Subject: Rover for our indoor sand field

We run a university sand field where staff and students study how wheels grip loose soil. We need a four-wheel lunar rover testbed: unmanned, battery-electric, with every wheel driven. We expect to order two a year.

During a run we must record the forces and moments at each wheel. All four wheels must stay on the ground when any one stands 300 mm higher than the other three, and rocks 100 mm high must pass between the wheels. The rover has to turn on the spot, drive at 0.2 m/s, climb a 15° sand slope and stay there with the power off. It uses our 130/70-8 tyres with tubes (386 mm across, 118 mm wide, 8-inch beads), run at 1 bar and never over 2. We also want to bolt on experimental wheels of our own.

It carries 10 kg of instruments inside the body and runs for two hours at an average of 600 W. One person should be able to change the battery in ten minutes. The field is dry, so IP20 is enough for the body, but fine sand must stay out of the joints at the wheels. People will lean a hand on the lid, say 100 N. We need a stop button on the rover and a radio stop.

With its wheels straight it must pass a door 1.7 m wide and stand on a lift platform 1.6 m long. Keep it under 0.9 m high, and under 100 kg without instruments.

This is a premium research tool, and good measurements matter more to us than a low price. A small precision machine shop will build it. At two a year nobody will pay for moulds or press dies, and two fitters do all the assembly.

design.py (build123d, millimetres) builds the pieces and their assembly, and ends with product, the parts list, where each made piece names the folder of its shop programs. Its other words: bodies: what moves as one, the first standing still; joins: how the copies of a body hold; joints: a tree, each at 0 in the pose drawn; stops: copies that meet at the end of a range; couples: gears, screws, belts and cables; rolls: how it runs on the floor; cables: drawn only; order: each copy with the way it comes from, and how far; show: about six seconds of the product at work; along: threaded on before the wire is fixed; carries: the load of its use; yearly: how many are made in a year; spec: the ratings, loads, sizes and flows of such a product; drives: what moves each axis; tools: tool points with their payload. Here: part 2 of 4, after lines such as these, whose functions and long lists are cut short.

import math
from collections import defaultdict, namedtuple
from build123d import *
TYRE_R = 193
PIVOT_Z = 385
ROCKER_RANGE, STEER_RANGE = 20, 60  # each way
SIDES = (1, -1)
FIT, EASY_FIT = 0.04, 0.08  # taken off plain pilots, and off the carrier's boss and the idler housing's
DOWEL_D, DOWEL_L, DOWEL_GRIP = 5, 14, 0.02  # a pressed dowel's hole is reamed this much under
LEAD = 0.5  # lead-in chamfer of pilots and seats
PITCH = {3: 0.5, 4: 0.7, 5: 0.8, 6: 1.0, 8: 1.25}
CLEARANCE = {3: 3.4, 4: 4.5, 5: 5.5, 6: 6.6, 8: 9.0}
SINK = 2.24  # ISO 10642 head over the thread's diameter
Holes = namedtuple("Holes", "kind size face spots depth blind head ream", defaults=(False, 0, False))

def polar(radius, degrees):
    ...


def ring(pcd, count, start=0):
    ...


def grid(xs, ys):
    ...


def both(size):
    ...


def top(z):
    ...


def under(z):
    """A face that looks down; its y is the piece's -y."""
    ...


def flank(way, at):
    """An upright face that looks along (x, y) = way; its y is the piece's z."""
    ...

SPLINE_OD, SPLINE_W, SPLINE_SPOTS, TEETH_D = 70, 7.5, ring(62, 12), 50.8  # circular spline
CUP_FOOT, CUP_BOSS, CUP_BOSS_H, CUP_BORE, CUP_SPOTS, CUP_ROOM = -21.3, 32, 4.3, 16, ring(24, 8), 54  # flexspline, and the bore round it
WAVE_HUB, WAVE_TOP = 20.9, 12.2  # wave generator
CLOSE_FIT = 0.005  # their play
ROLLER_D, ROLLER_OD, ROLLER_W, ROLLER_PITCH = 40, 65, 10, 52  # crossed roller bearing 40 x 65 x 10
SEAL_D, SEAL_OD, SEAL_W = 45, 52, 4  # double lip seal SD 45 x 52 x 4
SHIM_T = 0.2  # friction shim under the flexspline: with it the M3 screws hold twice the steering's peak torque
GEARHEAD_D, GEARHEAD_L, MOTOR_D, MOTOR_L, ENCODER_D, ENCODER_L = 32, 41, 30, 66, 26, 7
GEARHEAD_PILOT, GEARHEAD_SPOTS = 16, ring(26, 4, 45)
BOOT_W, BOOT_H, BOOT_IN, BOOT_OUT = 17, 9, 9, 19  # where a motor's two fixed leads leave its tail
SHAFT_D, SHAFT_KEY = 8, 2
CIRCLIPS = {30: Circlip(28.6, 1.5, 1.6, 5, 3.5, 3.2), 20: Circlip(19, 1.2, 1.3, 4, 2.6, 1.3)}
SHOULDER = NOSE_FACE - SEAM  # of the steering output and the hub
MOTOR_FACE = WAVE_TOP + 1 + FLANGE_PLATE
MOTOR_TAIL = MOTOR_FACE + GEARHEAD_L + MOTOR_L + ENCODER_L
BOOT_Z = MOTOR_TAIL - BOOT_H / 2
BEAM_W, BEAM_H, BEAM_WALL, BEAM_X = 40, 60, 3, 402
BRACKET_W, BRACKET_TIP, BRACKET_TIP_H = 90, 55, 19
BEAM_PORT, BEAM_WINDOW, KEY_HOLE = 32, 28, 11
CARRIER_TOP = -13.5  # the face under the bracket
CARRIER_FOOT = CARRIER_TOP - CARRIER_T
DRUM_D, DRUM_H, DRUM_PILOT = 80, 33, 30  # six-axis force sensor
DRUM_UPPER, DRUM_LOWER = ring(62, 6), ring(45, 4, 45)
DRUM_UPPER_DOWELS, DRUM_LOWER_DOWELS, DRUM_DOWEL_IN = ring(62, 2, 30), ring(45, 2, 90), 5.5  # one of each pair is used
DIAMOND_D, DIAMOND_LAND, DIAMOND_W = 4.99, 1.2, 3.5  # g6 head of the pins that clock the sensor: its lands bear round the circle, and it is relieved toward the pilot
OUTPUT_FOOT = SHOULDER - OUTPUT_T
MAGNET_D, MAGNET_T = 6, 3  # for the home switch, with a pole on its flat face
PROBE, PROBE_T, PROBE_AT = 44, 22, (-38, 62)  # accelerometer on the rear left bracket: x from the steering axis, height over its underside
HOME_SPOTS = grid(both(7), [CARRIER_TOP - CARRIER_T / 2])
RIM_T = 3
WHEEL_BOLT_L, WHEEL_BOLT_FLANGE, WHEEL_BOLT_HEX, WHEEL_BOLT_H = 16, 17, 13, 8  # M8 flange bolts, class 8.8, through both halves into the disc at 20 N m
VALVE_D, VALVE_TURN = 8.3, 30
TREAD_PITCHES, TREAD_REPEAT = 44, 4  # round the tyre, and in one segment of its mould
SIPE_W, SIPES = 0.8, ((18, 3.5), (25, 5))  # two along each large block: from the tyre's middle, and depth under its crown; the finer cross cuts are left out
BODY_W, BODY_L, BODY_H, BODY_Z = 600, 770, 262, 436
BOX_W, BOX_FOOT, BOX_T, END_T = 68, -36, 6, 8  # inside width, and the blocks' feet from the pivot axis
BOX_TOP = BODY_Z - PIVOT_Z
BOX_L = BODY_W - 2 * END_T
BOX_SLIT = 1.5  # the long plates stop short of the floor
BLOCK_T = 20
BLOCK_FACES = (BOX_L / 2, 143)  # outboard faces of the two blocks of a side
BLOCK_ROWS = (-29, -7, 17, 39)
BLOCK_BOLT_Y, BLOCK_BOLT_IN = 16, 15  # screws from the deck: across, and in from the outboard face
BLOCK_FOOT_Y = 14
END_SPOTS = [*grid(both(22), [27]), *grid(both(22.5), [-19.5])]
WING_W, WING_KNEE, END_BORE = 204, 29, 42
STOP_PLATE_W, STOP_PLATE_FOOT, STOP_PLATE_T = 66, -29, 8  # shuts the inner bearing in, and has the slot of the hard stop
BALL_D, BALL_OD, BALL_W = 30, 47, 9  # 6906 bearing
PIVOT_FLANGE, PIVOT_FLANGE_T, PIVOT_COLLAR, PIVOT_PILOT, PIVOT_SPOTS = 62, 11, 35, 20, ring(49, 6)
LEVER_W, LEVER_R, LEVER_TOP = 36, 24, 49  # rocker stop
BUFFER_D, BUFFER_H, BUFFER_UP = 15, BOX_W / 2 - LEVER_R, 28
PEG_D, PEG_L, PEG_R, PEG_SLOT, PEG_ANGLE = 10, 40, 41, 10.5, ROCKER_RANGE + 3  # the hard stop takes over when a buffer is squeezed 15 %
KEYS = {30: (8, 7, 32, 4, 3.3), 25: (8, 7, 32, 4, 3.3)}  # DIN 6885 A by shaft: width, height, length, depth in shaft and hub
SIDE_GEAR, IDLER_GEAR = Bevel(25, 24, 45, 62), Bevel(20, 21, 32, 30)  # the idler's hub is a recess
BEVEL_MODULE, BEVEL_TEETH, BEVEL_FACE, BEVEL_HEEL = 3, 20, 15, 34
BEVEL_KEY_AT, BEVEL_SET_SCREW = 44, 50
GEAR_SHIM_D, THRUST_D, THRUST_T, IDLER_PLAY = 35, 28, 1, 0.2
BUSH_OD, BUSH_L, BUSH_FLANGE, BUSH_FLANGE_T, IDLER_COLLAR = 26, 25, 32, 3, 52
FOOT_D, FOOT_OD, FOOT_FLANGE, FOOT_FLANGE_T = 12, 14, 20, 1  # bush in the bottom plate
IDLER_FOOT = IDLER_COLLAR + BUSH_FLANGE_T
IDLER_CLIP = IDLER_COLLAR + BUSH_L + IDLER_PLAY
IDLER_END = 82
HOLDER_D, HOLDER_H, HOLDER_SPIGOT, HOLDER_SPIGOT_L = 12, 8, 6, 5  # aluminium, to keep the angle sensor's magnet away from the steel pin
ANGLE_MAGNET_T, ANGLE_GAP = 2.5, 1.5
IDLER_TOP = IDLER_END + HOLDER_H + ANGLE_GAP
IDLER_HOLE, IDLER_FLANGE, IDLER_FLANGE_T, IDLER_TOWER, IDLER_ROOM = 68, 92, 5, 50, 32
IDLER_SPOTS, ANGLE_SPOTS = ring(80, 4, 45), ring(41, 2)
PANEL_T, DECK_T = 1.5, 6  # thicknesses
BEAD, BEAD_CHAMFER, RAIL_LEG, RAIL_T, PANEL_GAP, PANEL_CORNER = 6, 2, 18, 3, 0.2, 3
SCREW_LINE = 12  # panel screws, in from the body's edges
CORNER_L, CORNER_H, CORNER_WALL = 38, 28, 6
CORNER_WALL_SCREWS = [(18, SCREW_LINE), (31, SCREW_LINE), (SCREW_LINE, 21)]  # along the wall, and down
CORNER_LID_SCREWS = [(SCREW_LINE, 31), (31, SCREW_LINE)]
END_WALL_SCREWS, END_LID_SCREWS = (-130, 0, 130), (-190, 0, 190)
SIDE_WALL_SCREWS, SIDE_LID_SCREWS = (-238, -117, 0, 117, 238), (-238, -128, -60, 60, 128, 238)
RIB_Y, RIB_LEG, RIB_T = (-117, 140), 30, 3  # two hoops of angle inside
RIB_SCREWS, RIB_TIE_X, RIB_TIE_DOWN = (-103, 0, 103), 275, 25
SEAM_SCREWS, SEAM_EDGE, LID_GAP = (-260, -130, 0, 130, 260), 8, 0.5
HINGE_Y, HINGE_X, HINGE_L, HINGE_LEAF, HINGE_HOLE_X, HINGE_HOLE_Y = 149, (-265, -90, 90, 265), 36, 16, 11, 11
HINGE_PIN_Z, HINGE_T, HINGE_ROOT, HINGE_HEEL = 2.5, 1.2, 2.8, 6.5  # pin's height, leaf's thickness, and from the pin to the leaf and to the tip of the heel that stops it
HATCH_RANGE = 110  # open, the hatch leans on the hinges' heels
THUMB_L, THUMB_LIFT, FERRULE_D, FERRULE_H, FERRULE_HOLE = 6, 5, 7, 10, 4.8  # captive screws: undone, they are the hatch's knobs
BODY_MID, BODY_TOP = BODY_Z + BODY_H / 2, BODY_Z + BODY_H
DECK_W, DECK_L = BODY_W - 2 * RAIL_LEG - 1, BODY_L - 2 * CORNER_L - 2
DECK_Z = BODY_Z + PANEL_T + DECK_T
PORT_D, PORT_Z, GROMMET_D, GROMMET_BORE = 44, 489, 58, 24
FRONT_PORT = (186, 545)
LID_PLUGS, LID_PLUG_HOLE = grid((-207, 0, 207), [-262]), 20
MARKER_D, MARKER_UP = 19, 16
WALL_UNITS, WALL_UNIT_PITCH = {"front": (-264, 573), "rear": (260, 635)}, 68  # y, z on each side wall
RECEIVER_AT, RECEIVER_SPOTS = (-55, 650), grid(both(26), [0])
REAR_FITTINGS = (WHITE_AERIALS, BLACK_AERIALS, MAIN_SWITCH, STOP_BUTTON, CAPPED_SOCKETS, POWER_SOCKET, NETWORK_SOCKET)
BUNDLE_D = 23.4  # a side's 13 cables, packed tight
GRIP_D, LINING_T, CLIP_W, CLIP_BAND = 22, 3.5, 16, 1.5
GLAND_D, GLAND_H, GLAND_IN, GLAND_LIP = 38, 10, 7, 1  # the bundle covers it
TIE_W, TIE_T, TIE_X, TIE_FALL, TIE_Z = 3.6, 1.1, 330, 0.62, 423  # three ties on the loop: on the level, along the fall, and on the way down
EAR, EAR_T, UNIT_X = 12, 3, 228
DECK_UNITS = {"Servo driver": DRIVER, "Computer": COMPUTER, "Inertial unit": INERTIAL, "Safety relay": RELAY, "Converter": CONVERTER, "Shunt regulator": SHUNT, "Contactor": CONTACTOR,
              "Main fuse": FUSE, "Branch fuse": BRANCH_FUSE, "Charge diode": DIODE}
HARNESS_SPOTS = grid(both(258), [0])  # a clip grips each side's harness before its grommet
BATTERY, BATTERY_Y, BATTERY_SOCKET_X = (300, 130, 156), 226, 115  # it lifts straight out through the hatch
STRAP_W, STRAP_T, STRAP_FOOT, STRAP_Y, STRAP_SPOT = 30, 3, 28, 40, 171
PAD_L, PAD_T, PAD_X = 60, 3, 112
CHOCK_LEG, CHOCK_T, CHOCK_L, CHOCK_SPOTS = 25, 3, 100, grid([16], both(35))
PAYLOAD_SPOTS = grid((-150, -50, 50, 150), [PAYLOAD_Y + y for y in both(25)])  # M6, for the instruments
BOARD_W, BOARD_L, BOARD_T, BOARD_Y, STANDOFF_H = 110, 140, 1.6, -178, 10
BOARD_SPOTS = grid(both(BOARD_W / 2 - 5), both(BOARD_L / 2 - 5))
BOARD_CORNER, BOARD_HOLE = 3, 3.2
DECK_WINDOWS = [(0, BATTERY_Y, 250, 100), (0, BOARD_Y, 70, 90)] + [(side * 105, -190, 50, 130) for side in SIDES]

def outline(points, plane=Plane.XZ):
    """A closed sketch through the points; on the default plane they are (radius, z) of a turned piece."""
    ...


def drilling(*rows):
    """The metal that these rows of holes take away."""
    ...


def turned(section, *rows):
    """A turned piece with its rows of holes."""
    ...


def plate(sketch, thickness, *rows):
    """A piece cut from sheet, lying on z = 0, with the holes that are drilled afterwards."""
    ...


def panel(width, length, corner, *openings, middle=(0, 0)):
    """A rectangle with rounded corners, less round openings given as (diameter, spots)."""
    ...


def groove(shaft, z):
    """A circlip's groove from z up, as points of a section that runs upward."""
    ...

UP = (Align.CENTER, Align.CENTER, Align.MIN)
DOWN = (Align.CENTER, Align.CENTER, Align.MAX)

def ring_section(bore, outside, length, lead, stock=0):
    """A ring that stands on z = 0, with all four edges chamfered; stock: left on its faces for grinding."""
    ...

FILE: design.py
STOP_PLATE_HOLES = Holes("sink", 5, top(STOP_PLATE_T), END_SPOTS, STOP_PLATE_T)


def stop_plate_blank():
    high = BOX_TOP - 0.5
    with BuildSketch() as blank:
        add(panel(STOP_PLATE_W, high - STOP_PLATE_FOOT, 4, (END_BORE, [(0, 0)]), middle=(0, (high + STOP_PLATE_FOOT) / 2)))
        SlotArc(Edge.make_circle(PEG_R, start_angle=90 - PEG_ANGLE, end_angle=90 + PEG_ANGLE), PEG_SLOT, mode=Mode.SUBTRACT)
        with Locations((0, PEG_R)):
            Rectangle(2 * polar(PEG_R, PEG_ANGLE)[1] + 4, PEG_R, align=(Align.CENTER, Align.MIN), mode=Mode.SUBTRACT)  # the slot is open at the top
    return blank.sketch


def make_stop_plate():
    return plate(stop_plate_blank(), STOP_PLATE_T, STOP_PLATE_HOLES)


BLOCK_MIDDLES = [side * (face - BLOCK_T / 2) for side in SIDES for face in BLOCK_FACES]
LONG_PLATE_HOLES = Holes("sink", 4, top(BOX_T), grid(BLOCK_MIDDLES, BLOCK_ROWS), BOX_T)
BOTTOM_PLATE_HOLES = Holes("sink", 4, top(BOX_T), grid(BLOCK_MIDDLES, both(BLOCK_FOOT_Y)), BOX_T)
FOOT_HOLE = Holes("plain", FOOT_OD, under(0), [(0, 0)], BOX_T, head=FOOT_FLANGE_T, ream=True)
BOTTOM_DOWELS = Holes("plain", DOWEL_D - DOWEL_GRIP, top(BOX_T), grid(BLOCK_MIDDLES, [0]), BOX_T, ream=True)


def long_plate_blank():
    low, high = BOX_FOOT - BOX_T, BOX_TOP - BOX_SLIT
    return panel(BOX_L - 0.4, high - low, 1, middle=(0, (high + low) / 2))


def make_long_plate():
    return plate(long_plate_blank(), BOX_T, LONG_PLATE_HOLES)


def bottom_plate_blank():
    return panel(BOX_L - 0.4, BOX_W - 0.4, 1)


def make_bottom_plate():
    return plate(bottom_plate_blank(), BOX_T, BOTTOM_PLATE_HOLES, FOOT_HOLE, BOTTOM_DOWELS)


def lever_face(side):
    """A flank of the stop lever: it lies parallel to the long plate at the end of the rocker's travel."""
    out = (side * math.cos(math.radians(ROCKER_RANGE)), math.sin(math.radians(ROCKER_RANGE)))
    return flank(out, LEVER_R)


LEVER_HOLES = {**{f"buffer {side}": Holes("tap", 4, lever_face(side), [(side * BUFFER_UP, LEVER_W / 2 + side * 4.5)], 10, blind=True) for side in SIDES},
               "set screw": Holes("tap", 5, flank((0, -1), LEVER_R), [(0, LEVER_W / 2)], LEVER_R - BALL_D / 2)}
PEG_HOLE = Holes("plain", PEG_D - DOWEL_GRIP, top(LEVER_W), [(0, PEG_R)], LEVER_W, ream=True)


def lever_blank():
    touch = polar(LEVER_R, ROCKER_RANGE)
    tip = touch[0] - (LEVER_TOP - touch[1]) * math.tan(math.radians(ROCKER_RANGE))
    with BuildSketch() as blank:
        with BuildLine():
            Polyline(touch, (tip, LEVER_TOP), (-tip, LEVER_TOP), (-touch[0], touch[1]))
            ThreePointArc((-touch[0], touch[1]), (0, -LEVER_R), touch)
        make_face()
        fillet(blank.vertices().group_by(Axis.Y)[-1], 3)
    return blank.sketch


def make_stop_lever():
    width, _, _, _, depth = KEYS[BALL_D]
    with BuildPart() as lever:
        extrude(lever_blank(), LEVER_W)
        with Locations(top(LEVER_W)):
            CounterSinkHole((BALL_D + FIT) / 2, BALL_D / 2 + LEAD, LEVER_W, 90)
        Box(width, BALL_D / 2 + depth, LEVER_W, align=(Align.CENTER, Align.MAX, Align.MIN), mode=Mode.SUBTRACT)
        add(drilling(*LEVER_HOLES.values(), PEG_HOLE), mode=Mode.SUBTRACT)
    return lever.part


# The idler's z is the height above the pivot axis.
IDLER_R, FOOT_R, IDLER_CLIP_T = (IDLER_GEAR.bore - FIT) / 2, (FOOT_D - FIT) / 2, CIRCLIPS[IDLER_GEAR.bore].thickness
IDLER_TIP, FOOT_SHOULDER = BOX_FOOT - BOX_T + LEAD, BOX_FOOT + FOOT_FLANGE_T + LEAD
IDLER_SHOULDER, HOLDER_FLOOR = IDLER_GEAR.back + THRUST_T, IDLER_END - HOLDER_SPIGOT_L - 0.5
# Circlips under and over the lower idler, under the upper one, and over the bush.
IDLER_CLIPS = (-IDLER_SHOULDER - IDLER_CLIP_T, IDLER_PLAY - IDLER_GEAR.front, IDLER_GEAR.front - IDLER_CLIP_T, IDLER_CLIP)
IDLER_GROOVES = [[(min(r, IDLER_R), z) for r, z in groove(IDLER_GEAR.bore, low)] for low in IDLER_CLIPS]
IDLER_SHAFT_SECTION = [(0, IDLER_TIP), (FOOT_R - LEAD, IDLER_TIP), (FOOT_R, IDLER_TIP + LEAD), (FOOT_R, FOOT_SHOULDER), (IDLER_R - LEAD, FOOT_SHOULDER), (IDLER_R, FOOT_SHOULDER + LEAD),
                       *IDLER_GROOVES[0], *IDLER_GROOVES[1], *IDLER_GROOVES[2], (IDLER_R, IDLER_SHOULDER),
                       (THRUST_D / 2, IDLER_SHOULDER), (THRUST_D / 2, IDLER_COLLAR), (IDLER_R, IDLER_COLLAR), *IDLER_GROOVES[3], (IDLER_R, IDLER_END - LEAD), (IDLER_R - LEAD, IDLER_END),
                       (HOLDER_SPIGOT / 2, IDLER_END), (HOLDER_SPIGOT / 2, HOLDER_FLOOR), (0, HOLDER_FLOOR)]


def make_idler_shaft():
    """The differential's cross pin, borne at both ends; it turns with the upper idler, for the angle sensor."""
    return turned(IDLER_SHAFT_SECTION)


HOLDER_R, MAGNET_SEAT = (HOLDER_SPIGOT - FIT) / 2, (MAGNET_D + 0.1) / 2
HOLDER_SECTION = [(0, -HOLDER_SPIGOT_L), (HOLDER_R - LEAD, -HOLDER_SPIGOT_L), (HOLDER_R, LEAD - HOLDER_SPIGOT_L), (HOLDER_R, 0), (HOLDER_D / 2, 0), (HOLDER_D / 2, HOLDER_H - LEAD),
                  (HOLDER_D / 2 - LEAD, HOLDER_H), (MAGNET_SEAT, HOLDER_H), (MAGNET_SEAT, HOLDER_H - ANGLE_MAGNET_T), (0, HOLDER_H - ANGLE_MAGNET_T)]


def make_magnet_holder():
    return turned(HOLDER_SECTION)


IDLER_SEAT = DECK_Z - PIVOT_Z
IDLER_BUSH_END = IDLER_FOOT + BUSH_L - BUSH_FLANGE_T
IDLER_HOUSING_SECTION = [(BUSH_OD / 2 + LEAD, IDLER_FOOT), (IDLER_HOLE / 2 - LEAD, IDLER_FOOT), ((IDLER_HOLE - EASY_FIT) / 2, IDLER_FOOT + LEAD), ((IDLER_HOLE - EASY_FIT) / 2, IDLER_SEAT), (IDLER_FLANGE / 2, IDLER_SEAT),
                         (IDLER_FLANGE / 2, IDLER_SEAT + IDLER_FLANGE_T - LEAD), (IDLER_FLANGE / 2 - LEAD, IDLER_SEAT + IDLER_FLANGE_T), (IDLER_TOWER / 2, IDLER_SEAT + IDLER_FLANGE_T), (IDLER_TOWER / 2, IDLER_TOP - LEAD),
                         (IDLER_TOWER / 2 - LEAD, IDLER_TOP), (IDLER_ROOM / 2, IDLER_TOP), (IDLER_ROOM / 2, IDLER_BUSH_END - 1), (BUSH_OD / 2, IDLER_BUSH_END - 1), (BUSH_OD / 2, IDLER_FOOT + LEAD)]
IDLER_HOUSING_HOLES = {"deck": Holes("clear", 4, top(IDLER_SEAT + IDLER_FLANGE_T), IDLER_SPOTS, IDLER_FLANGE_T),
                       "sensor": Holes("tap", 3, top(IDLER_TOP), ANGLE_SPOTS, 7, blind=True)}


def make_idler_housing():
    return turned(IDLER_HOUSING_SECTION, *IDLER_HOUSING_HOLES.values())


# ================================================================ body
RAIL_IN = PANEL_T + RAIL_T
RAIL_SECTION = [(BEAD_CHAMFER, 0), (BEAD, 0), (BEAD, PANEL_T), (RAIL_LEG, PANEL_T), (RAIL_LEG, RAIL_IN), (RAIL_IN + 2, RAIL_IN),
                (RAIL_IN, RAIL_IN + 2), (RAIL_IN, RAIL_LEG), (PANEL_T, RAIL_LEG), (PANEL_T, BEAD), (0, BEAD), (0, BEAD_CHAMFER)]
Rail = namedtuple("Rail", "length wall lid")  # screws in the leg along y, and in the leg along x
END_RAIL = Rail(BODY_W - 2 * (CORNER_L + PANEL_GAP), END_WALL_SCREWS, END_LID_SCREWS)
SIDE_RAIL = Rail(BODY_L - 2 * (CORNER_L + PANEL_GAP), SIDE_WALL_SCREWS, SIDE_LID_SCREWS)
POST = Rail(BODY_H - 2 * (CORNER_H + PANEL_GAP), [0], [0])


def rail_holes(sizes):
    return (Holes("tap", 3, flank((-1, 0), -PANEL_T), grid([-SCREW_LINE], sizes.wall), RAIL_T),
            Holes("tap", 3, flank((0, -1), -PANEL_T), grid([SCREW_LINE], sizes.lid), RAIL_T))


def rail(sizes):
    """A length of the body's edge profile along z; the panels lie on its legs, flush with its bead."""
    with BuildPart() as piece:
        extrude(outline(RAIL_SECTION, Plane.XY), sizes.length / 2, both=True)
        add(drilling(*rail_holes(sizes)), mode=Mode.SUBTRACT)
    return piece.part


def make_end_rail():
    return rail(END_RAIL)


def make_side_rail():
    return rail(SIDE_RAIL)


def make_post():
    return rail(POST)


REBATE_CORNER, HOLLOW_CORNER = 2.5, 4.2
CORNER_HOLES = {"end": Holes("tap", 3, flank((0, -1), -PANEL_T), CORNER_WALL_SCREWS, CORNER_WALL - PANEL_T),
                "side": Holes("tap", 3, flank((-1, 0), -PANEL_T), [(-along, down) for along, down in CORNER_WALL_SCREWS], CORNER_WALL - PANEL_T),
                "lid": Holes("tap", 3, under(PANEL_T), [(x, -y) for x, y in CORNER_LID_SCREWS], CORNER_WALL - PANEL_T)}


def make_body_corner():
    """Three walls that meet at the origin, each with a rebate for its panel."""
    low = (Align.MIN, Align.MIN)
    with BuildPart() as corner:
        Box(CORNER_L, CORNER_L, CORNER_H, align=Align.MIN)
        for face in (Plane.XY, Plane.YZ, Plane.ZX):
            extrude(outline([(0, 0), (BEAD_CHAMFER, 0), (0, BEAD_CHAMFER)], face), CORNER_L, mode=Mode.SUBTRACT)
        with BuildSketch(top(CORNER_WALL)):
            with Locations((CORNER_WALL, CORNER_WALL)):
                RectangleRounded(2 * CORNER_L, 2 * CORNER_L, HOLLOW_CORNER, align=low)
        extrude(amount=CORNER_H, mode=Mode.SUBTRACT)
        for face in (Plane.XY, Plane.YZ, Plane.ZX):
            with BuildSketch(face):
                with Locations((BEAD, BEAD)):
                    RectangleRounded(2 * CORNER_L, 2 * CORNER_L, REBATE_CORNER, align=low)
            extrude(amount=PANEL_T, mode=Mode.SUBTRACT)
        add(drilling(*CORNER_HOLES.values()), mode=Mode.SUBTRACT)
    return corner.part


def angle(leg, thickness, length, *rows):
    """A length of equal angle along z, its heel on the axis."""
    with BuildPart() as piece:
        extrude(outline([(0, 0), (leg, 0), (leg, thickness), (thickness, thickness), (thickness, leg), (0, leg)], Plane.XY), length / 2, both=True)
        add(drilling(*rows), mode=Mode.SUBTRACT)
    return piece.part


LEG_X, LEG_Y = flank((0, -1), 0), flank((-1, 0), 0)  # outer faces of an angle's legs
UPRIGHT_L, CROSS_BAR_L = BODY_H - 2 * RAIL_LEG - 1, BODY_W - 2 * RAIL_LEG - 1
UPRIGHT_HOLES = (Holes("tap", 3, LEG_X, grid([RIB_LEG / 2 + RIB_T], RIB_SCREWS), RIB_T),
                 Holes("tap", 3, LEG_Y, grid([RIB_TIE_X + PANEL_T - BODY_W / 2], both(BODY_H / 2 - RIB_TIE_DOWN)), RIB_T))
CROSS_BAR_TIES = Holes("clear", 3, LEG_Y, grid([PANEL_T - RIB_TIE_DOWN], both(RIB_TIE_X)), RIB_T)
HINGE_SPOTS = [x + step for x in HINGE_X for step in both(HINGE_HOLE_X)]
FRONT_BAR_HOLES = (Holes("tap", 3, LEG_X, grid([RIB_LEG / 2 + step for step in both(SEAM_EDGE)], SEAM_SCREWS), RIB_T), CROSS_BAR_TIES)
REAR_BAR_HOLES = (Holes("tap", 3, LEG_X, grid([RIB_LEG / 2 + RIB_Y[1] - HINGE_Y + HINGE_HOLE_Y], HINGE_SPOTS), RIB_T), CROSS_BAR_TIES)
CHOCK_HOLES = Holes("clear", 4, LEG_X, CHOCK_SPOTS, CHOCK_T)


def make_upright():
    return angle(RIB_LEG, RIB_T, UPRIGHT_L, *UPRIGHT_HOLES)


def make_front_bar():
    return angle(RIB_LEG, RIB_T, CROSS_BAR_L, *FRONT_BAR_HOLES)


def make_rear_bar():
    return angle(RIB_LEG, RIB_T, CROSS_BAR_L, *REAR_BAR_HOLES)


def make_battery_chock():
    return angle(CHOCK_LEG, CHOCK_T, CHOCK_L, CHOCK_HOLES)


# Panels are drawn about the middle of their face of the body: (x, y) on floor and lids, (x or y, height) on walls.
INSET = 2 * (BEAD + PANEL_GAP)


def wall_screws(width, along):
    at_corners = [(side * (width / 2 - u), end * (BODY_H / 2 - v)) for side in SIDES for end in SIDES for u, v in CORNER_WALL_SCREWS]
    return at_corners + grid(along, both(BODY_H / 2 - SCREW_LINE)) + grid(both(width / 2 - SCREW_LINE), [0])


def rim_screws(end, along):
    """Screws of the floor or a lid at one end of the body."""
    at_corners = [(side * (BODY_W / 2 - u), end * (BODY_L / 2 - v)) for side in SIDES for u, v in CORNER_LID_SCREWS]
    return at_corners + grid(END_LID_SCREWS, [end * (BODY_L / 2 - SCREW_LINE)]) + grid(both(BODY_W / 2 - SCREW_LINE), along)


END_WALL_SPOTS = wall_screws(BODY_W, END_WALL_SCREWS)
SIDE_WALL_SPOTS = wall_screws(BODY_L, SIDE_WALL_SCREWS) + grid(RIB_Y, RIB_SCREWS)
WALL_UNIT_SPOTS = [(y + step, z - BODY_MID) for y, z in WALL_UNITS.values() for step in both(WALL_UNIT_PITCH / 2)]
RECEIVER_WALL_SPOTS = [(RECEIVER_AT[0] + x, RECEIVER_AT[1] + z - BODY_MID) for x, z in RECEIVER_SPOTS]
FLOOR_SPOTS = rim_screws(-1, SIDE_LID_SCREWS[:2]) + rim_screws(1, SIDE_LID_SCREWS[-2:])
FRONT_LID_SPOTS = rim_screws(-1, SIDE_LID_SCREWS[:2]) + grid(SEAM_SCREWS, [RIB_Y[0] - SEAM_EDGE])
MIDDLE_LID_SPOTS = grid(both(BODY_W / 2 - SCREW_LINE), SIDE_LID_SCREWS[2:5]) + grid(SEAM_SCREWS, [RIB_Y[0] + SEAM_EDGE])
HINGE_FIXED_SPOTS, HINGE_HATCH_SPOTS = grid(HINGE_SPOTS, [HINGE_Y - HINGE_HOLE_Y]), grid(HINGE_SPOTS, [HINGE_Y + HINGE_HOLE_Y])
THUMB_SPOTS = grid(END_LID_SCREWS, [BODY_L / 2 - SCREW_LINE])
DECK_BOLTS = [(side * (face - BLOCK_BOLT_IN), y) for side in SIDES for face in BLOCK_FACES for y in both(BLOCK_BOLT_Y)]

DECK_DOWELS = Holes("plain", DOWEL_D - DOWEL_GRIP, top(DECK_T), grid(both(BLOCK_FACES[1] - BLOCK_BOLT_IN), [0]), DECK_T, ream=True)


def front_wall_blank():
    return panel(BODY_W - INSET, BODY_H - INSET, PANEL_CORNER, (CLEARANCE[3], END_WALL_SPOTS), (PORT_D, [(FRONT_PORT[0], FRONT_PORT[1] - BODY_MID)]))


def rear_wall_blank():
    fittings = [(fitting.hole, [(x, z - BODY_MID) for x, z in fitting.spots]) for fitting in REAR_FITTINGS]
    return panel(BODY_W - INSET, BODY_H - INSET, PANEL_CORNER, (CLEARANCE[3], END_WALL_SPOTS + RECEIVER_WALL_SPOTS), (10, [(RECEIVER_AT[0], RECEIVER_AT[1] - BODY_MID)]), *fittings)


def side_wall_blank():
    return panel(BODY_L - INSET, BODY_H - INSET, PANEL_CORNER, (CLEARANCE[3], SIDE_WALL_SPOTS + WALL_UNIT_SPOTS), (PORT_D, [(0, PORT_Z - BODY_MID)]))


def floor_blank():
    return panel(BODY_W - INSET, BODY_L - INSET, PANEL_CORNER, (CLEARANCE[3], FLOOR_SPOTS), (CLEARANCE[5], DECK_BOLTS + DECK_DOWELS.spots), (IDLER_HOLE + 2, [(0, 0)]))


def lid(front, rear, *openings):
    return panel(BODY_W - INSET, rear - front, PANEL_CORNER, *openings, middle=(0, (front + rear) / 2))


def front_lid_blank():
    return lid((INSET - BODY_L) / 2, RIB_Y[0] - LID_GAP, (CLEARANCE[3], FRONT_LID_SPOTS), (LID_PLUG_HOLE, LID_PLUGS))


def middle_lid_blank():
    return lid(RIB_Y[0] + LID_GAP, HINGE_Y - LID_GAP, (CLEARANCE[3], MIDDLE_LID_SPOTS + HINGE_FIXED_SPOTS))


def hatch_blank():
    return lid(HINGE_Y + LID_GAP, (BODY_L - INSET) / 2, (CLEARANCE[3], HINGE_HATCH_SPOTS), (FERRULE_HOLE, THUMB_SPOTS))


def make_front_wall():
    return plate(front_wall_blank(), PANEL_T)


def make_rear_wall():
    return plate(rear_wall_blank(), PANEL_T)


def make_side_wall():
    return plate(side_wall_blank(), PANEL_T)


def make_floor():
    return plate(floor_blank(), PANEL_T)


def make_front_lid():
    return plate(front_lid_blank(), PANEL_T)


def make_middle_lid():
    return plate(middle_lid_blank(), PANEL_T)


def make_hatch():
    return plate(hatch_blank(), PANEL_T)


def ear_spots(unit):
    return grid(both((unit.length + EAR) / 2), [0])


UNIT_SPOTS = [(x + u, y + v) for unit in DECK_UNITS.values() for x, y in unit.spots for u, v in ear_spots(unit)]
STANDOFF_SPOTS = [(x, BOARD_Y + y) for x, y in BOARD_SPOTS]
STRAP_SPOTS = grid(both(STRAP_SPOT), [BATTERY_Y + y for y in both(STRAP_Y)])
CHOCK_Y = BATTERY[1] / 2 + 0.5
CHOCK_DECK_SPOTS = [(along, BATTERY_Y + end * (CHOCK_Y + out)) for end in SIDES for out, along in CHOCK_SPOTS]
DECK_HOLES = (Holes("tap", 3, top(DECK_T), UNIT_SPOTS + STANDOFF_SPOTS, DECK_T),
              Holes("tap", 4, top(DECK_T), STRAP_SPOTS + CHOCK_DECK_SPOTS + IDLER_SPOTS, DECK_T),
              Holes("tap", 6, top(DECK_T), HARNESS_SPOTS + PAYLOAD_SPOTS, DECK_T))


def deck_blank(seat=IDLER_HOLE):
    """seat: the hole for the idler's housing, which is bored to size afterwards."""
    with BuildSketch() as blank:
        add(panel(DECK_W, DECK_L, 6, (seat, [(0, 0)]), (CLEARANCE[5], [(x, y) for x, y in DECK_BOLTS if abs(x) < BLOCK_FACES[1]])))
        with Locations([(x + math.copysign(5, x), y) for x, y in DECK_BOLTS if abs(x) > BLOCK_FACES[1]]):
            SlotCenterToCenter(10, CLEARANCE[5], mode=Mode.SUBTRACT)  # the outer screws sit in notches
        for x, y, width, length in DECK_WINDOWS:
            with Locations((x, y)):
                RectangleRounded(width, length, 10, mode=Mode.SUBTRACT)
    return blank.sketch


def make_deck():
    return plate(deck_blank(), DECK_T, *DECK_HOLES, DECK_DOWELS, Holes("plain", IDLER_HOLE, top(DECK_T), [(0, 0)], DECK_T, head=LEAD))


STRAP_SPAN = BATTERY[0] + 1
STRAP_RISE = BATTERY[2] + PAD_T - 1  # it squeezes the foam pad by a third
STRAP_HOLES = Holes("clear", 4, top(STRAP_T), grid(both(STRAP_SPOT), [0]), STRAP_T)


def make_battery_strap():
    """A hat over the battery, spanning x; inside bend radius = thickness."""
    inside, outside, crown = STRAP_SPAN / 2, STRAP_SPAN / 2 + STRAP_T, STRAP_RISE + STRAP_T
    half = [(outside + STRAP_FOOT, 0), (outside + STRAP_FOOT, STRAP_T), (outside, STRAP_T), (outside, crown)]
    with BuildPart() as strap:
        with BuildSketch(Plane.XZ) as hat:
            Polygon(*half, *[(-x, z) for x, z in half[::-1]], (-inside, 0), (-inside, STRAP_RISE), (inside, STRAP_RISE), (inside, 0), align=None)
            for radius, corners in ((STRAP_T, [(outside, STRAP_T), (inside, STRAP_RISE)]), (2 * STRAP_T, [(outside, crown), (inside, 0)])):
                fillet([v for v in hat.vertices() if any(math.dist((abs(v.X), v.Y), c) < 0.01 for c in corners)], radius)
        extrude(amount=STRAP_W / 2, both=True)
        add(drilling(STRAP_HOLES), mode=Mode.SUBTRACT)
    return strap.part


def battery_pad_blank():
    return panel(PAD_L, STRAP_W, 3)


def make_battery_pad():
    return plate(battery_pad_blank(), PAD_T)


def make_power_board():
    return plate(panel(BOARD_W, BOARD_L, BOARD_CORNER, (BOARD_HOLE, BOARD_SPOTS)), BOARD_T)


# ================================================================ bought: fasteners
CAP_HEADS = {3: (5.5, 2.5), 4: (7, 3), 5: (8.5, 4), 6: (10, 5), 8: (13, 6)}  # ISO 4762: head, key
SUNK_KEYS = {3: 2, 4: 2.5, 5: 3}


def screw(head, size, length, key, mouth):
    """head: the head's half section, from the shank up to the axis."""
    tip = 0.6 * PITCH[size]
    with BuildPart() as piece:
        revolve(outline([(0, -length), (size / 2 - tip, -length), (size / 2, tip - length), *head]), axis=Axis.Z)
        with BuildSketch(top(mouth)):
            RegularPolygon(key / 2, 6, major_radius=False)
        extrude(amount=-0.4 * size, mode=Mode.SUBTRACT)
    return piece.part


def make_cap_screw(size, length):
    head, key = CAP_HEADS[size]
    return screw([(size / 2, 0), (head / 2, 0), (head / 2, 0.9 * size), (head / 2 - 0.1 * size, size), (0, size)], size, length, key, size)


def make_sunk_screw(size, length):
    return screw([(size / 2, size * (1 - SINK) / 2), (SINK * size / 2, 0), (0, 0)], size, length, SUNK_KEYS[size], 0)


def make_button_screw(size, length):
    r, high = 0.95 * size, 0.55 * size
    return screw([(size / 2, 0), (r, 0), (r, 0.15 * high), (0.8 * r, 0.65 * high), (0.45 * r, high), (0, high)], size, length, SUNK_KEYS[size], high)


def make_set_screw(size, length):
    return screw([(size / 2, 0), (0, 0)], size, length, size / 2, 0)


def make_washer_screw():
    """M4 x 7 under a captive washer."""
    return screw([(2, 0), (6, 0), (6, 1), (3.8, 1), (3, 2.4), (1.8, 3.2), (0, 3.2)], 4, 7, SUNK_KEYS[4], 3.2)


def make_wheel_bolt():
    r, flange, flats = 4, WHEEL_BOLT_FLANGE / 2, WHEEL_BOLT_HEX / 2
    with BuildPart() as bolt:
        with BuildSketch():
            RegularPolygon(flats, 6, major_radius=False)
        extrude(amount=WHEEL_BOLT_H)
        revolve(outline([(0, 0), (flange, 0), (flange, WHEEL_BOLT_H - 1.3), (flats - 0.3, WHEEL_BOLT_H), (0, WHEEL_BOLT_H)]), axis=Axis.Z, mode=Mode.INTERSECT)
        revolve(outline([(0, -WHEEL_BOLT_L), (r - 0.8, -WHEEL_BOLT_L), (r, 0.8 - WHEEL_BOLT_L), (r, 0), (flange, 0), (flange, 1.2), (flats - 0.3, 2.3), (0, 2.3)]), axis=Axis.Z)
    return bolt.part


def make_nut(size, across, height):
    with BuildPart() as nut:
        with BuildSketch():
            RegularPolygon(across / 2, 6, major_radius=False)
            Circle(size / 2, mode=Mode.SUBTRACT)
        extrude(amount=height)
    return nut.part


def make_pin(diameter, length):
    r = diameter / 2
    return turned([(0, 0), (r - 0.2, 0), (r, 0.6), (r, length - 0.6), (r - 0.2, length), (0, length)])


def make_diamond_pin():
    """A round shank, and on top a head that keeps two lands, on +y and -y."""
    r, shank, half = DIAMOND_D / 2, DOWEL_L - DRUM_DOWEL_IN, DIAMOND_LAND / 2
    rise = math.sqrt(r**2 - half**2)
    with BuildPart() as pin:
        revolve(outline([(0, 0), (DOWEL_D / 2 - 0.2, 0), (DOWEL_D / 2, 0.6), (DOWEL_D / 2, shank), (r, shank), (r, DOWEL_L - 1), (r - LEAD, DOWEL_L), (0, DOWEL_L)]), axis=Axis.Z)
        with BuildSketch(top(shank)):
            with PolarLocations(0, 2):
                Polygon((DIAMOND_W / 2, 0), (half, -rise), (half, -DOWEL_D), (DOWEL_D, -DOWEL_D), (DOWEL_D, DOWEL_D), (half, DOWEL_D), (half, rise), align=None)
        extrude(amount=DRUM_DOWEL_IN, mode=Mode.SUBTRACT)
    return pin.part


def make_magnet(thickness):
    with BuildPart() as magnet:
        Cylinder(MAGNET_D / 2, thickness, align=UP)
    return magnet.part


def make_circlip(shaft):
    sizes = CIRCLIPS[shaft]
    r, gap = sizes.root / 2, 0.1 * shaft + 1.6
    with BuildPart() as clip:
        with BuildSketch():
            with Locations((0, 0.2 * sizes.back)):
                Circle(r + 0.8 * sizes.back)  # it thins toward its lugs
            Rectangle(gap + 8, r + sizes.lug, align=(Align.CENTER, Align.MAX))
            Circle(r + sizes.lug, mode=Mode.INTERSECT)
            Circle(r, mode=Mode.SUBTRACT)
            Rectangle(gap, shaft, align=(Align.CENTER, Align.MAX), mode=Mode.SUBTRACT)
            with Locations(grid(both(gap / 2 + 2), [2.6 - r - sizes.lug])):
                Circle(1, mode=Mode.SUBTRACT)
        extrude(amount=sizes.thickness)
    return clip.part


def make_key():
    """It lies along z, with its underside on x = 0."""
    width, height, length, _, _ = KEYS[BALL_D]
    with BuildPart() as key:
        with BuildSketch(Plane.YZ):
            SlotOverall(length, width, rotation=90)
        extrude(amount=height)
    return key.part


def make_eye_bolt():
    with BuildPart() as eye:
        revolve(outline([(0, -13), (3, -13), (3, 0), (9, 0), (9, 3), (6, 7), (0, 7)]), axis=Axis.Z)
        with Locations(Plane.YZ * Pos(0, 18)):
            Torus(11, 3)
    return eye.part


def make_thumb_screw():
    """Its waist runs in the ferrule's neck, which the thread can't pass."""
    return turned([(0, -THUMB_L), (1.5, -THUMB_L), (1.5, 0), (1.1, 0), (1.1, FERRULE_H), (6, FERRULE_H), (6, FERRULE_H + 5), (5, FERRULE_H + 6), (0, FERRULE_H + 6)])


def make_thumb_ferrule():
    return turned([(1.6, -PANEL_T), (FERRULE_HOLE / 2, -PANEL_T), (FERRULE_HOLE / 2, 0), (FERRULE_D / 2, 0), (FERRULE_D / 2, FERRULE_H), (1.2, FERRULE_H), (1.2, THUMB_LIFT), (1.6, THUMB_LIFT)])


def make_standoff():
    with BuildPart() as post:
        with BuildSketch():
            RegularPolygon(2.75, 6, major_radius=False)
        extrude(amount=STANDOFF_H)
        Cylinder(1.5, DECK_T - 1, align=DOWN)
        with Locations((0, 0, STANDOFF_H)):
            Hole(1.5, 6)
    return post.part


def make_hinge_leaf(knuckles, heel=False):
    """One leaf on +y, its pin along x; knuckles: the stretches of the pin that it wraps. The open leaf leans on the other's heel."""
    with BuildPart() as leaf:
        with BuildSketch():
            with Locations((0, HINGE_ROOT)):
                Rectangle(HINGE_L, HINGE_LEAF - HINGE_ROOT, align=(Align.CENTER, Align.MIN))
            with Locations(grid(both(HINGE_HOLE_X), [HINGE_HOLE_Y])):
                Circle(CLEARANCE[3] / 2, mode=Mode.SUBTRACT)
        extrude(amount=HINGE_T)
        for start, end in knuckles:
            with BuildSketch(Plane.YZ.offset(start)):
                with Locations((0, HINGE_PIN_Z)):
                    Circle(HINGE_PIN_Z - 0.1)
                Rectangle(3, HINGE_T, align=(Align.MIN, Align.MIN))
                if heel:
                    root, tip = (Vector(0, HINGE_PIN_Z) + Vector(out, HINGE_PIN_Z - HINGE_T).rotate(Axis.Z, 180 - HATCH_RANGE) for out in (HINGE_ROOT, HINGE_HEEL))
                    Polygon((0, HINGE_T), (HINGE_HEEL, HINGE_T), (tip.X + 1.5, tip.Y - 0.5), (tip.X, tip.Y), (root.X, root.Y), align=None)
            extrude(amount=end - start)
    return leaf.part


# ================================================================ bought: drive parts
def make_circular_spline():
    return turned([(TEETH_D / 2 + 0.05, 0), (SPLINE_OD / 2 - LEAD, 0), (SPLINE_OD / 2, LEAD), (SPLINE_OD / 2, SPLINE_W), (TEETH_D / 2 + 0.05, SPLINE_W)],
                  Holes("plain", 3.5, top(SPLINE_W), SPLINE_SPOTS, SPLINE_W))


def make_flexspline():
    r, boss, low = TEETH_D / 2 - 0.15, CUP_BOSS / 2, CUP_FOOT  # the fine teeth are drawn as smooth faces
    section = [(CUP_BORE / 2, low), (boss, low), (boss, low + 0.6), (r - 2, low + 0.6), (r - 0.3, low + 2.3), (r - 0.3, -0.5), (r, 0), (r, SPLINE_W), (r - 0.8, SPLINE_W),
               (r - 0.8, low + 2.5), (r - 2.2, low + 1.1), (boss, low + 1.1), (boss, low + CUP_BOSS_H), (CUP_BORE / 2, low + CUP_BOSS_H)]
    return turned(section, Holes("plain", 3.5, top(low + CUP_BOSS_H), CUP_SPOTS, CUP_BOSS_H))


def make_friction_shim():
    return turned([(CUP_BORE / 2 + 0.1, 0), (CUP_BOSS / 2, 0), (CUP_BOSS / 2, SHIM_T), (CUP_BORE / 2 + 0.1, SHIM_T)], Holes("plain", 3.5, top(SHIM_T), CUP_SPOTS, SHIM_T))


def make_wave_generator():
    r, track, high = TEETH_D / 2 - 1.05, 0.41 * TEETH_D, SPLINE_W - 0.3
    with BuildPart() as plug:
        revolve(outline([(SHAFT_D / 2, 0), (r, 0), (r, high), (track + 1.2, high), (track + 1.2, high - 1), (track - 1.2, high - 1), (track - 1.2, high),
                         (WAVE_HUB / 2, high), (WAVE_HUB / 2, WAVE_TOP), (SHAFT_D / 2, WAVE_TOP)]), axis=Axis.Z)
        Box(SHAFT_D / 2 + 1, SHAFT_KEY, WAVE_TOP, align=(Align.MIN, Align.CENTER, Align.MIN), mode=Mode.SUBTRACT)
    return plug.part


def make_gearhead():
    face, back, pilot = MOTOR_FACE, MOTOR_FACE + GEARHEAD_L, (GEARHEAD_PILOT - CLOSE_FIT) / 2
    return turned([(5.05, face - 2.5), (pilot, face - 2.5), (pilot, face), (GEARHEAD_D / 2, face), (GEARHEAD_D / 2, back - 1), (GEARHEAD_D / 2 - 1, back), (0, back), (0, face + 12), (5.05, face + 12)],
                  Holes("plain", 3, under(face), GEARHEAD_SPOTS, 6))


def make_gearhead_shaft():
    """With its shoulder, its key and the tapped end for the wave generator's screw."""
    with BuildPart() as shaft:
        revolve(outline([(2, 0.5), (SHAFT_D / 2, 0.5), (SHAFT_D / 2, WAVE_TOP), (5, WAVE_TOP), (5, MOTOR_FACE + 11.9), (0, MOTOR_FACE + 11.9), (0, 9.5), (2, 9.5)]), axis=Axis.Z)
        with Locations((SHAFT_D / 2 - 1.2, 0, 2)):
            Box(SHAFT_KEY, SHAFT_KEY, 8, align=(Align.MIN, Align.CENTER, Align.MIN))
    return shaft.part


def make_lead_boot():
    """The motor's leads are fixed in it, and leave along +y."""
    with BuildPart() as boot:
        with Locations((0, BOOT_IN, BOOT_Z)):
            Box(BOOT_W, BOOT_OUT - BOOT_IN, BOOT_H, align=(Align.CENTER, Align.MIN, Align.CENTER))
        fillet(boot.edges().filter_by(Axis.Z).group_by(Axis.Y)[-1], 1)
    return boot.part


def make_motor():
    """Motor can and encoder."""
    # Its brake is in the can
    start = MOTOR_FACE + GEARHEAD_L
    with BuildPart() as motor:
        revolve(outline([(0, start), (MOTOR_D / 2, start), (MOTOR_D / 2, start + MOTOR_L - 1), (MOTOR_D / 2 - 1, start + MOTOR_L), (ENCODER_D / 2, start + MOTOR_L),
                         (ENCODER_D / 2, MOTOR_TAIL - 1), (ENCODER_D / 2 - 1, MOTOR_TAIL), (0, MOTOR_TAIL)]), axis=Axis.Z)
        add(make_lead_boot(), mode=Mode.SUBTRACT)
    return motor.part


def make_roller_outer():
    p, mid = ROLLER_PITCH / 2, ROLLER_W / 2
    return turned([(p + 0.25, 0), (ROLLER_OD / 2 - LEAD, 0), (ROLLER_OD / 2, LEAD), (ROLLER_OD / 2, ROLLER_W - LEAD), (ROLLER_OD / 2 - LEAD, ROLLER_W), (p + 0.25, ROLLER_W),
                   (p + 0.25, mid + 2.55), (p + 2.8, mid), (p + 0.25, mid - 2.55)])


def make_roller_inner():
    p, mid = ROLLER_PITCH / 2, ROLLER_W / 2  # the row of rollers is drawn as one ridge
    return turned([(ROLLER_D / 2 + LEAD, 0), (p - 0.25, 0), (p - 0.25, mid - 2.7), (p, mid - 2.7), (p + 2.7, mid), (p, mid + 2.7), (p - 0.25, mid + 2.7), (p - 0.25, ROLLER_W),
                   (ROLLER_D / 2 + LEAD, ROLLER_W), (ROLLER_D / 2, ROLLER_W - LEAD), (ROLLER_D / 2, LEAD)])


def make_lip_seal():
    """Its dust lip looks out, and its grease lip to the bearing."""
    lip, case = SEAL_D / 2, SEAL_OD / 2
    return turned([(lip + 1, 0), (case, 0), (case, SEAL_W), (case - 0.8, SEAL_W), (case - 0.8, 1), (lip + 1.6, 1), (lip + 0.9, 3.2), (lip, 3.2), (lip, 2.6), (lip + 0.8, 1.2), (lip, 0.6), (lip, 0.2)])


def make_ball_outer():
    race = (BALL_D + BALL_OD) / 4
    return turned([(race + 0.05, 0.4), (END_BORE / 2, 0.4), (END_BORE / 2, 0), (BALL_OD / 2, 0), (BALL_OD / 2, BALL_W), (END_BORE / 2, BALL_W), (END_BORE / 2, BALL_W - 0.4), (race + 0.05, BALL_W - 0.4),
                   (race + 0.05, BALL_W / 2 + 2), (race + 2.05, BALL_W / 2), (race + 0.05, BALL_W / 2 - 2)])


def make_ball_inner():
    race, face = (BALL_D + BALL_OD) / 4, PIVOT_COLLAR / 2 + 0.5  # the row of balls is drawn as one ridge
    return turned([(BALL_D / 2 + LEAD, 0), (face, 0), (face, 0.4), (race, 0.4), (race, BALL_W / 2 - 1.95), (race + 1.95, BALL_W / 2), (race, BALL_W / 2 + 1.95), (race, BALL_W - 0.4), (face, BALL_W - 0.4), (face, BALL_W),
                   (BALL_D / 2 + LEAD, BALL_W), (BALL_D / 2, BALL_W - LEAD), (BALL_D / 2, LEAD)])


def make_bush(bore, outside, length, flange, thickness):
    r, lead = bore / 2, min(LEAD, thickness / 3)
    return turned([(r + lead, 0), (flange / 2, 0), (flange / 2, thickness), (outside / 2, thickness), (outside / 2, length - lead), (outside / 2 - lead, length), (r, length), (r, lead)])


def make_shim(bore, outside):
    return turned([(bore / 2, 0), (outside / 2, 0), (outside / 2, THRUST_T), (bore / 2, THRUST_T)])


def make_buffer():
    return turned([(0, -8), (2, -8), (2, 0), (BUFFER_D / 2, 0), (BUFFER_D / 2, BUFFER_H - 1), (BUFFER_D / 2 - 1, BUFFER_H), (0, BUFFER_H)])


def make_mitre_gear(sizes):
    """The cones' apex is the origin, and a tooth and a side gear's keyway lie on +x. Teeth are the involutes of the back cone."""
    cone = BEVEL_MODULE * BEVEL_TEETH / 2 * math.sqrt(2)
    base, backlash, inner = cone * math.cos(math.radians(20)), 0.25, 1 - BEVEL_FACE / cone

    def involute(radius):
        pressure = math.acos(min(base / radius, 1))
        return math.tan(pressure) - pressure

    def on_flank(rise, side, scale):
        turn = side * math.sqrt(2) * ((math.pi * BEVEL_MODULE - backlash) / 4 / cone + involute(cone) - involute(cone + rise))
        r = (cone + rise) / math.sqrt(2)
        return Vector(r * math.cos(turn), r * math.sin(turn), (cone - rise) / math.sqrt(2)) * scale

    def tooth_section(scale):
        back = Plane(Vector(cone, 0, cone) * (scale / math.sqrt(2)), z_dir=(1, 0, 1))
        flanks = []
        for side in SIDES:
            points = [on_flank(k * BEVEL_MODULE, side, scale) for k in (-1.5, 0, 1)]
            flanks.append([p * (cone * scale / p.dot(back.z_dir)) for p in points])
        left, right = flanks
        return Wire([Edge.make_three_point_arc(*left), Edge.make_line(left[2], right[2]), Edge.make_three_point_arc(*right[::-1]), Edge.make_line(right[0], left[0])])

    root = [(cone + k * 1.25 * BEVEL_MODULE) / math.sqrt(2) for k in (-1, 1)]
    with BuildPart() as gear:
        revolve(outline([(sizes.bore / 2, sizes.front), (root[0] * inner - 1, sizes.front), (root[0] * (inner - 0.01), root[1] * (inner - 0.01)), (root[0] * 1.01, root[1] * 1.01),
                         (root[0] - 1.5, BEVEL_HEEL), (sizes.hub / 2, BEVEL_HEEL), (sizes.hub / 2, sizes.back), (sizes.bore / 2, sizes.back)]), axis=Axis.Z)
        with PolarLocations(0, BEVEL_TEETH):
            add(Solid.make_loft([tooth_section(1), tooth_section(inner)], ruled=True))
        if sizes.bore in KEYS:
            width, _, _, _, depth = KEYS[sizes.bore]
            Box(sizes.bore / 2 + depth, width, sizes.back, align=(Align.MIN, Align.CENTER, Align.MIN), mode=Mode.SUBTRACT)
            add(drilling(Holes("tap", 5, flank((1, 0), sizes.hub / 2), [(0, BEVEL_SET_SCREW)], (sizes.hub - sizes.bore) / 2)), mode=Mode.SUBTRACT)
    return gear.part


DRUM_GRIP = 8  # metal under the heads of the screws that go up through the sensor


def make_force_sensor():
    """Its top face is z = 0; the cable leaves on +y."""
    r, seam = DRUM_D / 2, -0.6 * DRUM_H
    with BuildPart() as drum:
        revolve(outline([(0, -2.5), (DRUM_PILOT / 2, -2.5), (DRUM_PILOT / 2, 0), (r - LEAD, 0), (r, -LEAD), (r, seam + 0.3), (r - 1, seam + 0.3), (r - 1, seam - 0.3), (r, seam - 0.3),
                         (r, LEAD - DRUM_H), (r - LEAD, -DRUM_H), (DRUM_PILOT / 2, -DRUM_H), (DRUM_PILOT / 2, 2.5 - DRUM_H), (0, 2.5 - DRUM_H)]), axis=Axis.Z)
        with Locations(flank((0, 1), r - 2) * Pos(0, -11)):
            Cylinder(4.5, 10, align=UP)
        with Locations([flank(way, r) * Pos(0, seam) for way in ring(2, 4, 45)]):
            Hole(1.5, 1.5)  # the cover's screws
        add(drilling(Holes("bore", 5, under(-DRUM_H), DRUM_UPPER, DRUM_H, head=DRUM_H - DRUM_GRIP), Holes("plain", 5, under(-DRUM_H), DRUM_LOWER, 10),
                     Holes("plain", 5.02, top(0), DRUM_UPPER_DOWELS, DRUM_DOWEL_IN + 1), Holes("plain", 5.02, under(-DRUM_H), DRUM_LOWER_DOWELS, DRUM_DOWEL_IN + 1)), mode=Mode.SUBTRACT)
    return drum.part


HOME_T = 6


def make_home_sensor():
    """A Hall switch that hangs from the carrier's flat, before the output's magnet."""
    face, low = BRACKET_W / 2, OUTPUT_FOOT + 1
    with BuildPart() as sensor:
        extrude(outline([(face, CARRIER_TOP - 1), (face + HOME_T, CARRIER_TOP - 1), (face + HOME_T, CARRIER_FOOT - 2), (face + 11, CARRIER_FOOT - 5), (face + 11, low),
                         (DRUM_D / 2 + 1.5, low), (DRUM_D / 2 + 1.5, SHOULDER), (face, SHOULDER + 3)], Plane.YZ), 11, both=True)
        add(drilling(Holes("clear", 3, flank((0, 1), face + HOME_T), HOME_SPOTS, HOME_T)), mode=Mode.SUBTRACT)
    return sensor.part


def make_accelerometer():
    """It stands on a corner; its cable leaves the upper face that looks inboard."""
    with BuildPart() as case:
        with BuildSketch():
            RectangleRounded(PROBE, PROBE, 3, rotation=45)
        extrude(amount=PROBE_T)
        chamfer(case.edges().group_by(Axis.Z)[-1], 1)
    return case.part


def make_tyre():
    """Carcass, and a tread of a zigzag rib, slanted blocks and split shoulder lugs."""
    # The inner tube is drawn as part of the carcass's wall
    rib = [(-13.1, -4.5), (-9, -7.5), (-1, -7), (3.5, -1.5), (13.1, -3), (13.1, 4.5), (9, 7.5), (1, 7), (-3.5, 1.5), (-13.1, 3)]
    block = [(-1.5, 9.8), (11, 10.8), (17.5, 6), (22, 5.8), (28, 16), (33, 31), (21, 32), (8.5, 30.5), (3.5, 17)]
    lugs = [[(9.5, 33), (20.6, 34.4), (22, 47), (21.5, 66), (12.5, 66), (12, 47)], [(22.6, 34.4), (33.6, 33.5), (35.6, 47), (33.5, 66), (25, 66), (24.3, 47)]]
    floor = [(TYRE_R - 4.5, 12), (TYRE_R - 11.5, 41), (TYRE_R - 28, 55)]  # of the grooves
    with BuildPart() as band:
        with BuildSketch(Plane.XZ):
            with BuildLine():
                ThreePointArc((TYRE_R - 8, -42), (TYRE_R, 0), (TYRE_R - 8, 42))
                for side in SIDES:
                    ThreePointArc((TYRE_R - 8, side * 42), (TYRE_R - 14.5, side * 51), (TYRE_R - 25, side * 56.5))
                Polyline((TYRE_R - 25, 56.5), (TYRE_R - 27, 50.5), (TYRE_R - 14, 38), (TYRE_R - 14, -38), (TYRE_R - 27, -50.5), (TYRE_R - 25, -56.5))
            make_face()
            with Locations([(TYRE_R - depth, side * across) for across, depth in SIPES for side in SIDES]):
                Rectangle(10, SIPE_W, align=(Align.MIN, Align.CENTER), mode=Mode.SUBTRACT)
        revolve(axis=Axis.Z)
    blocks = []
    for shape in (rib, block, *lugs):
        middle = sum(u for u, _ in shape) / len(shape)
        for side in SIDES[:1 if shape is rib else 2]:
            with BuildPart() as lug:
                extrude(outline([(side * (u - middle), side * w) for u, w in shape], Plane.YZ.offset(TYRE_R - 15)), 20, both=True)
                add(band.part, mode=Mode.INTERSECT)
            blocks.append(Rot(0, 0, side * math.degrees(middle / TYRE_R)) * lug.part.solid())
    with BuildPart() as carcass:
        with BuildSketch(Plane.XZ):
            with BuildLine():
                Polyline(*[(r, -w) for r, w in floor[::-1]], *floor)
                for side in SIDES:
                    ThreePointArc((floor[-1][0], side * floor[-1][1]), (144, side * 59), (118, side * 54))
                    Polyline((118, side * 54), (112, side * 48.6), (107, side * 48.4))
                    ThreePointArc((107, side * 48.4), (102.8, side * 46.6), (100.7, side * 42.6))  # the bead's heel; its wire core grips the seat by 1.2 on the diameter
                    Polyline((100.7, side * 42.6), (100.5, side * 38), (105, side * 38), (108, side * 42))
                    ThreePointArc((108, side * 42), (146, side * 52), (TYRE_R - 20, side * 38))
                ThreePointArc((TYRE_R - 20, -38), (TYRE_R - 15, 0), (TYRE_R - 20, 38))
            make_face()
        revolve(axis=Axis.Z)
    pitch = 360 / TREAD_PITCHES
    with BuildPart() as wedge:
        revolve(outline([(90, -70), (200, -70), (200, 70), (90, 70)]), axis=Axis.Z, revolution_arc=TREAD_REPEAT * pitch)
    lugs = [(Rot(0, 0, k * pitch) * lug) & wedge.part for k in range(-1, TREAD_REPEAT + 2) for lug in blocks]
    segment = (carcass.part & wedge.part).fuse(*[solid for lug in lugs if lug for solid in lug.solids()])
    skin = segment.faces().sort_by(SortBy.AREA)
    ends = skin.filter_by(GeomType.PLANE)[-2:]
    return Solid(Shell([face.moved(Rot(0, 0, k * pitch)) for k in range(0, TREAD_PITCHES, TREAD_REPEAT) for face in skin if face not in ends]))


def make_valve():
    return turned([(0, -RIM_T - 2.5), (6, -RIM_T - 2.5), (6, -RIM_T - 0.3), (VALVE_D / 2, -RIM_T - 0.3), (VALVE_D / 2, 3), (3.2, 16), (4.1, 16), (4.1, 26), (3, 27), (0, 27)])


# ================================================================ bought: fittings (panel face on z = 0, outside on +z)
def make_grommet(bore):
    r, inner, lip = GROMMET_D / 2, -PANEL_T, 5
    middle = [(bore / 2 + 2, lip), (bore / 2, lip - 2), (bore / 2, inner - 1), (bore / 2 + 2, inner - 3)] if bore else [(19, lip), (18, lip - 1.5), (0, lip - 1.5), (0, 1), (19, 1), (19, inner - 3)]
    return turned([(r - 5, inner - 3), (r - 3, inner), (PORT_D / 2, inner), (PORT_D / 2, 0), (r, 0), (r, lip - 2), (r - 2, lip), *middle])


def make_snap_plug(hole, wall, depth):
    r = hole / 2
    return turned([(0, 2), (r + 1, 2), (r + 3, 1), (r + 3, 0), (r, 0), (r, -wall), (r + 0.4, -wall - 0.1), (r - 0.3, -depth), (r - 1.3, -depth), (r - 1.3, 0), (0, 0)])


def make_lamp_lens():
    return turned([(0, 2), (5, 2), (4.5, 4), (2.5, 5.5), (0, 6)])


def make_marker_base():
    return turned([(0, 0), (8, 0), (8, 2), (3, 3), (3, MARKER_UP - MARKER_D / 2 + 0.5), (0, MARKER_UP - MARKER_D / 2 + 0.5)])


def make_marker_ball():
    with BuildPart() as ball:
        with Locations((0, 0, MARKER_UP)):
            Sphere(MARKER_D / 2)
        split(bisect_by=top(MARKER_UP - MARKER_D / 2 + 0.5))
    return ball.part


def make_tie_mount():
    with BuildPart() as mount:
        Box(13, 13, 2, align=UP)
        Box(7, 7, 4, align=UP)
    return mount.part


CLIP_BORE = 18


def make_cable_clip():
    """An adhesive base with a closed loop along x."""
    with BuildPart() as clip:
        Box(13, 13, 2, align=UP)
        with Locations(Plane.YZ * Pos(0, CLIP_BORE / 2 + 2.5)):
            Cylinder(CLIP_BORE / 2 + 1.2, 4)
            Cylinder(CLIP_BORE / 2, 4, mode=Mode.SUBTRACT)
    return clip.part

def make_harness_clip():
    """A pipe clip along x, on a stud that screws into the deck; the screws in its ears draw it shut."""
    height, r = PORT_Z - DECK_Z, GRIP_D / 2 + LINING_T
    with BuildPart() as clip:
        revolve(outline([(0, 0.5 - DECK_T), (3, 0.5 - DECK_T), (3, 0), (6, 0), (6, 5), (3, 5), (3, height - r - 9), (6, height - r - 9), (6, height - r), (0, height - r)]), axis=Axis.Z)
        with Locations(Plane.YZ * Pos(0, height)):
            Cylinder(r + CLIP_BAND, CLIP_W)
            Box(2 * r + 26, 2 * CLIP_BAND + 2, CLIP_W)
            Cylinder(r, CLIP_W, mode=Mode.SUBTRACT)
        with Locations([(0, y, height + 1) for y in both(r + 8)]):
            Cylinder(4, 2 * CLIP_BAND + 7)
    return clip.part


def make_lining(length):
    """The rubber of a clip or gland, as it is before the bundle squeezes it."""
    return turned(ring_section(GRIP_D, GRIP_D + 2 * LINING_T, length, LEAD))


def make_beam_gland():
    """Split along its axis, it closes round the harness and snaps into the beam's port; its cap screws down on the lining."""
    r, seat, mouth, cap = BEAM_PORT / 2, GRIP_D / 2 + LINING_T, BUNDLE_D / 2 + 1.3, GLAND_D / 2
    return turned([(r, 0), (r, -BEAM_WALL), (r + 0.4, -BEAM_WALL - 0.1), (r - 0.3, -GLAND_IN), (r - 1.3, -GLAND_IN), (r - 1.3, -GLAND_LIP), (mouth, -GLAND_LIP), (mouth, 0), (seat, 0),
                   (seat, GLAND_H - GLAND_LIP), (mouth, GLAND_H - GLAND_LIP), (mouth + LEAD, GLAND_H), (cap - 2, GLAND_H), (cap, GLAND_H - 2), (cap, 0)])


def make_harness_tie():
    """Closed round the bundle along z, with its head and the stub of its tail on +y."""
    r = BUNDLE_D / 2
    with BuildPart() as tie:
        Cylinder(r + TIE_T, TIE_W)
        with Locations((0, r, 0)):
            Box(6, 4.5, TIE_W + 2.4, align=(Align.CENTER, Align.MIN, Align.CENTER))
            Box(TIE_T, 8, TIE_W, align=(Align.CENTER, Align.MIN, Align.CENTER))
        Cylinder(r, TIE_W, mode=Mode.SUBTRACT)
    return tie.part


def bulkhead(hole, outside, behind):
    """Half section of a panel fitting: what shows, a threaded bush through the wall, and its length behind."""
    r = (hole - 0.2) / 2
    return [(0, -behind), (r, -behind), (r, 0), *outside]


def make_panel_nut(hole):
    return make_nut(round(hole - 0.2, 1), round(1.3 * hole), 3)
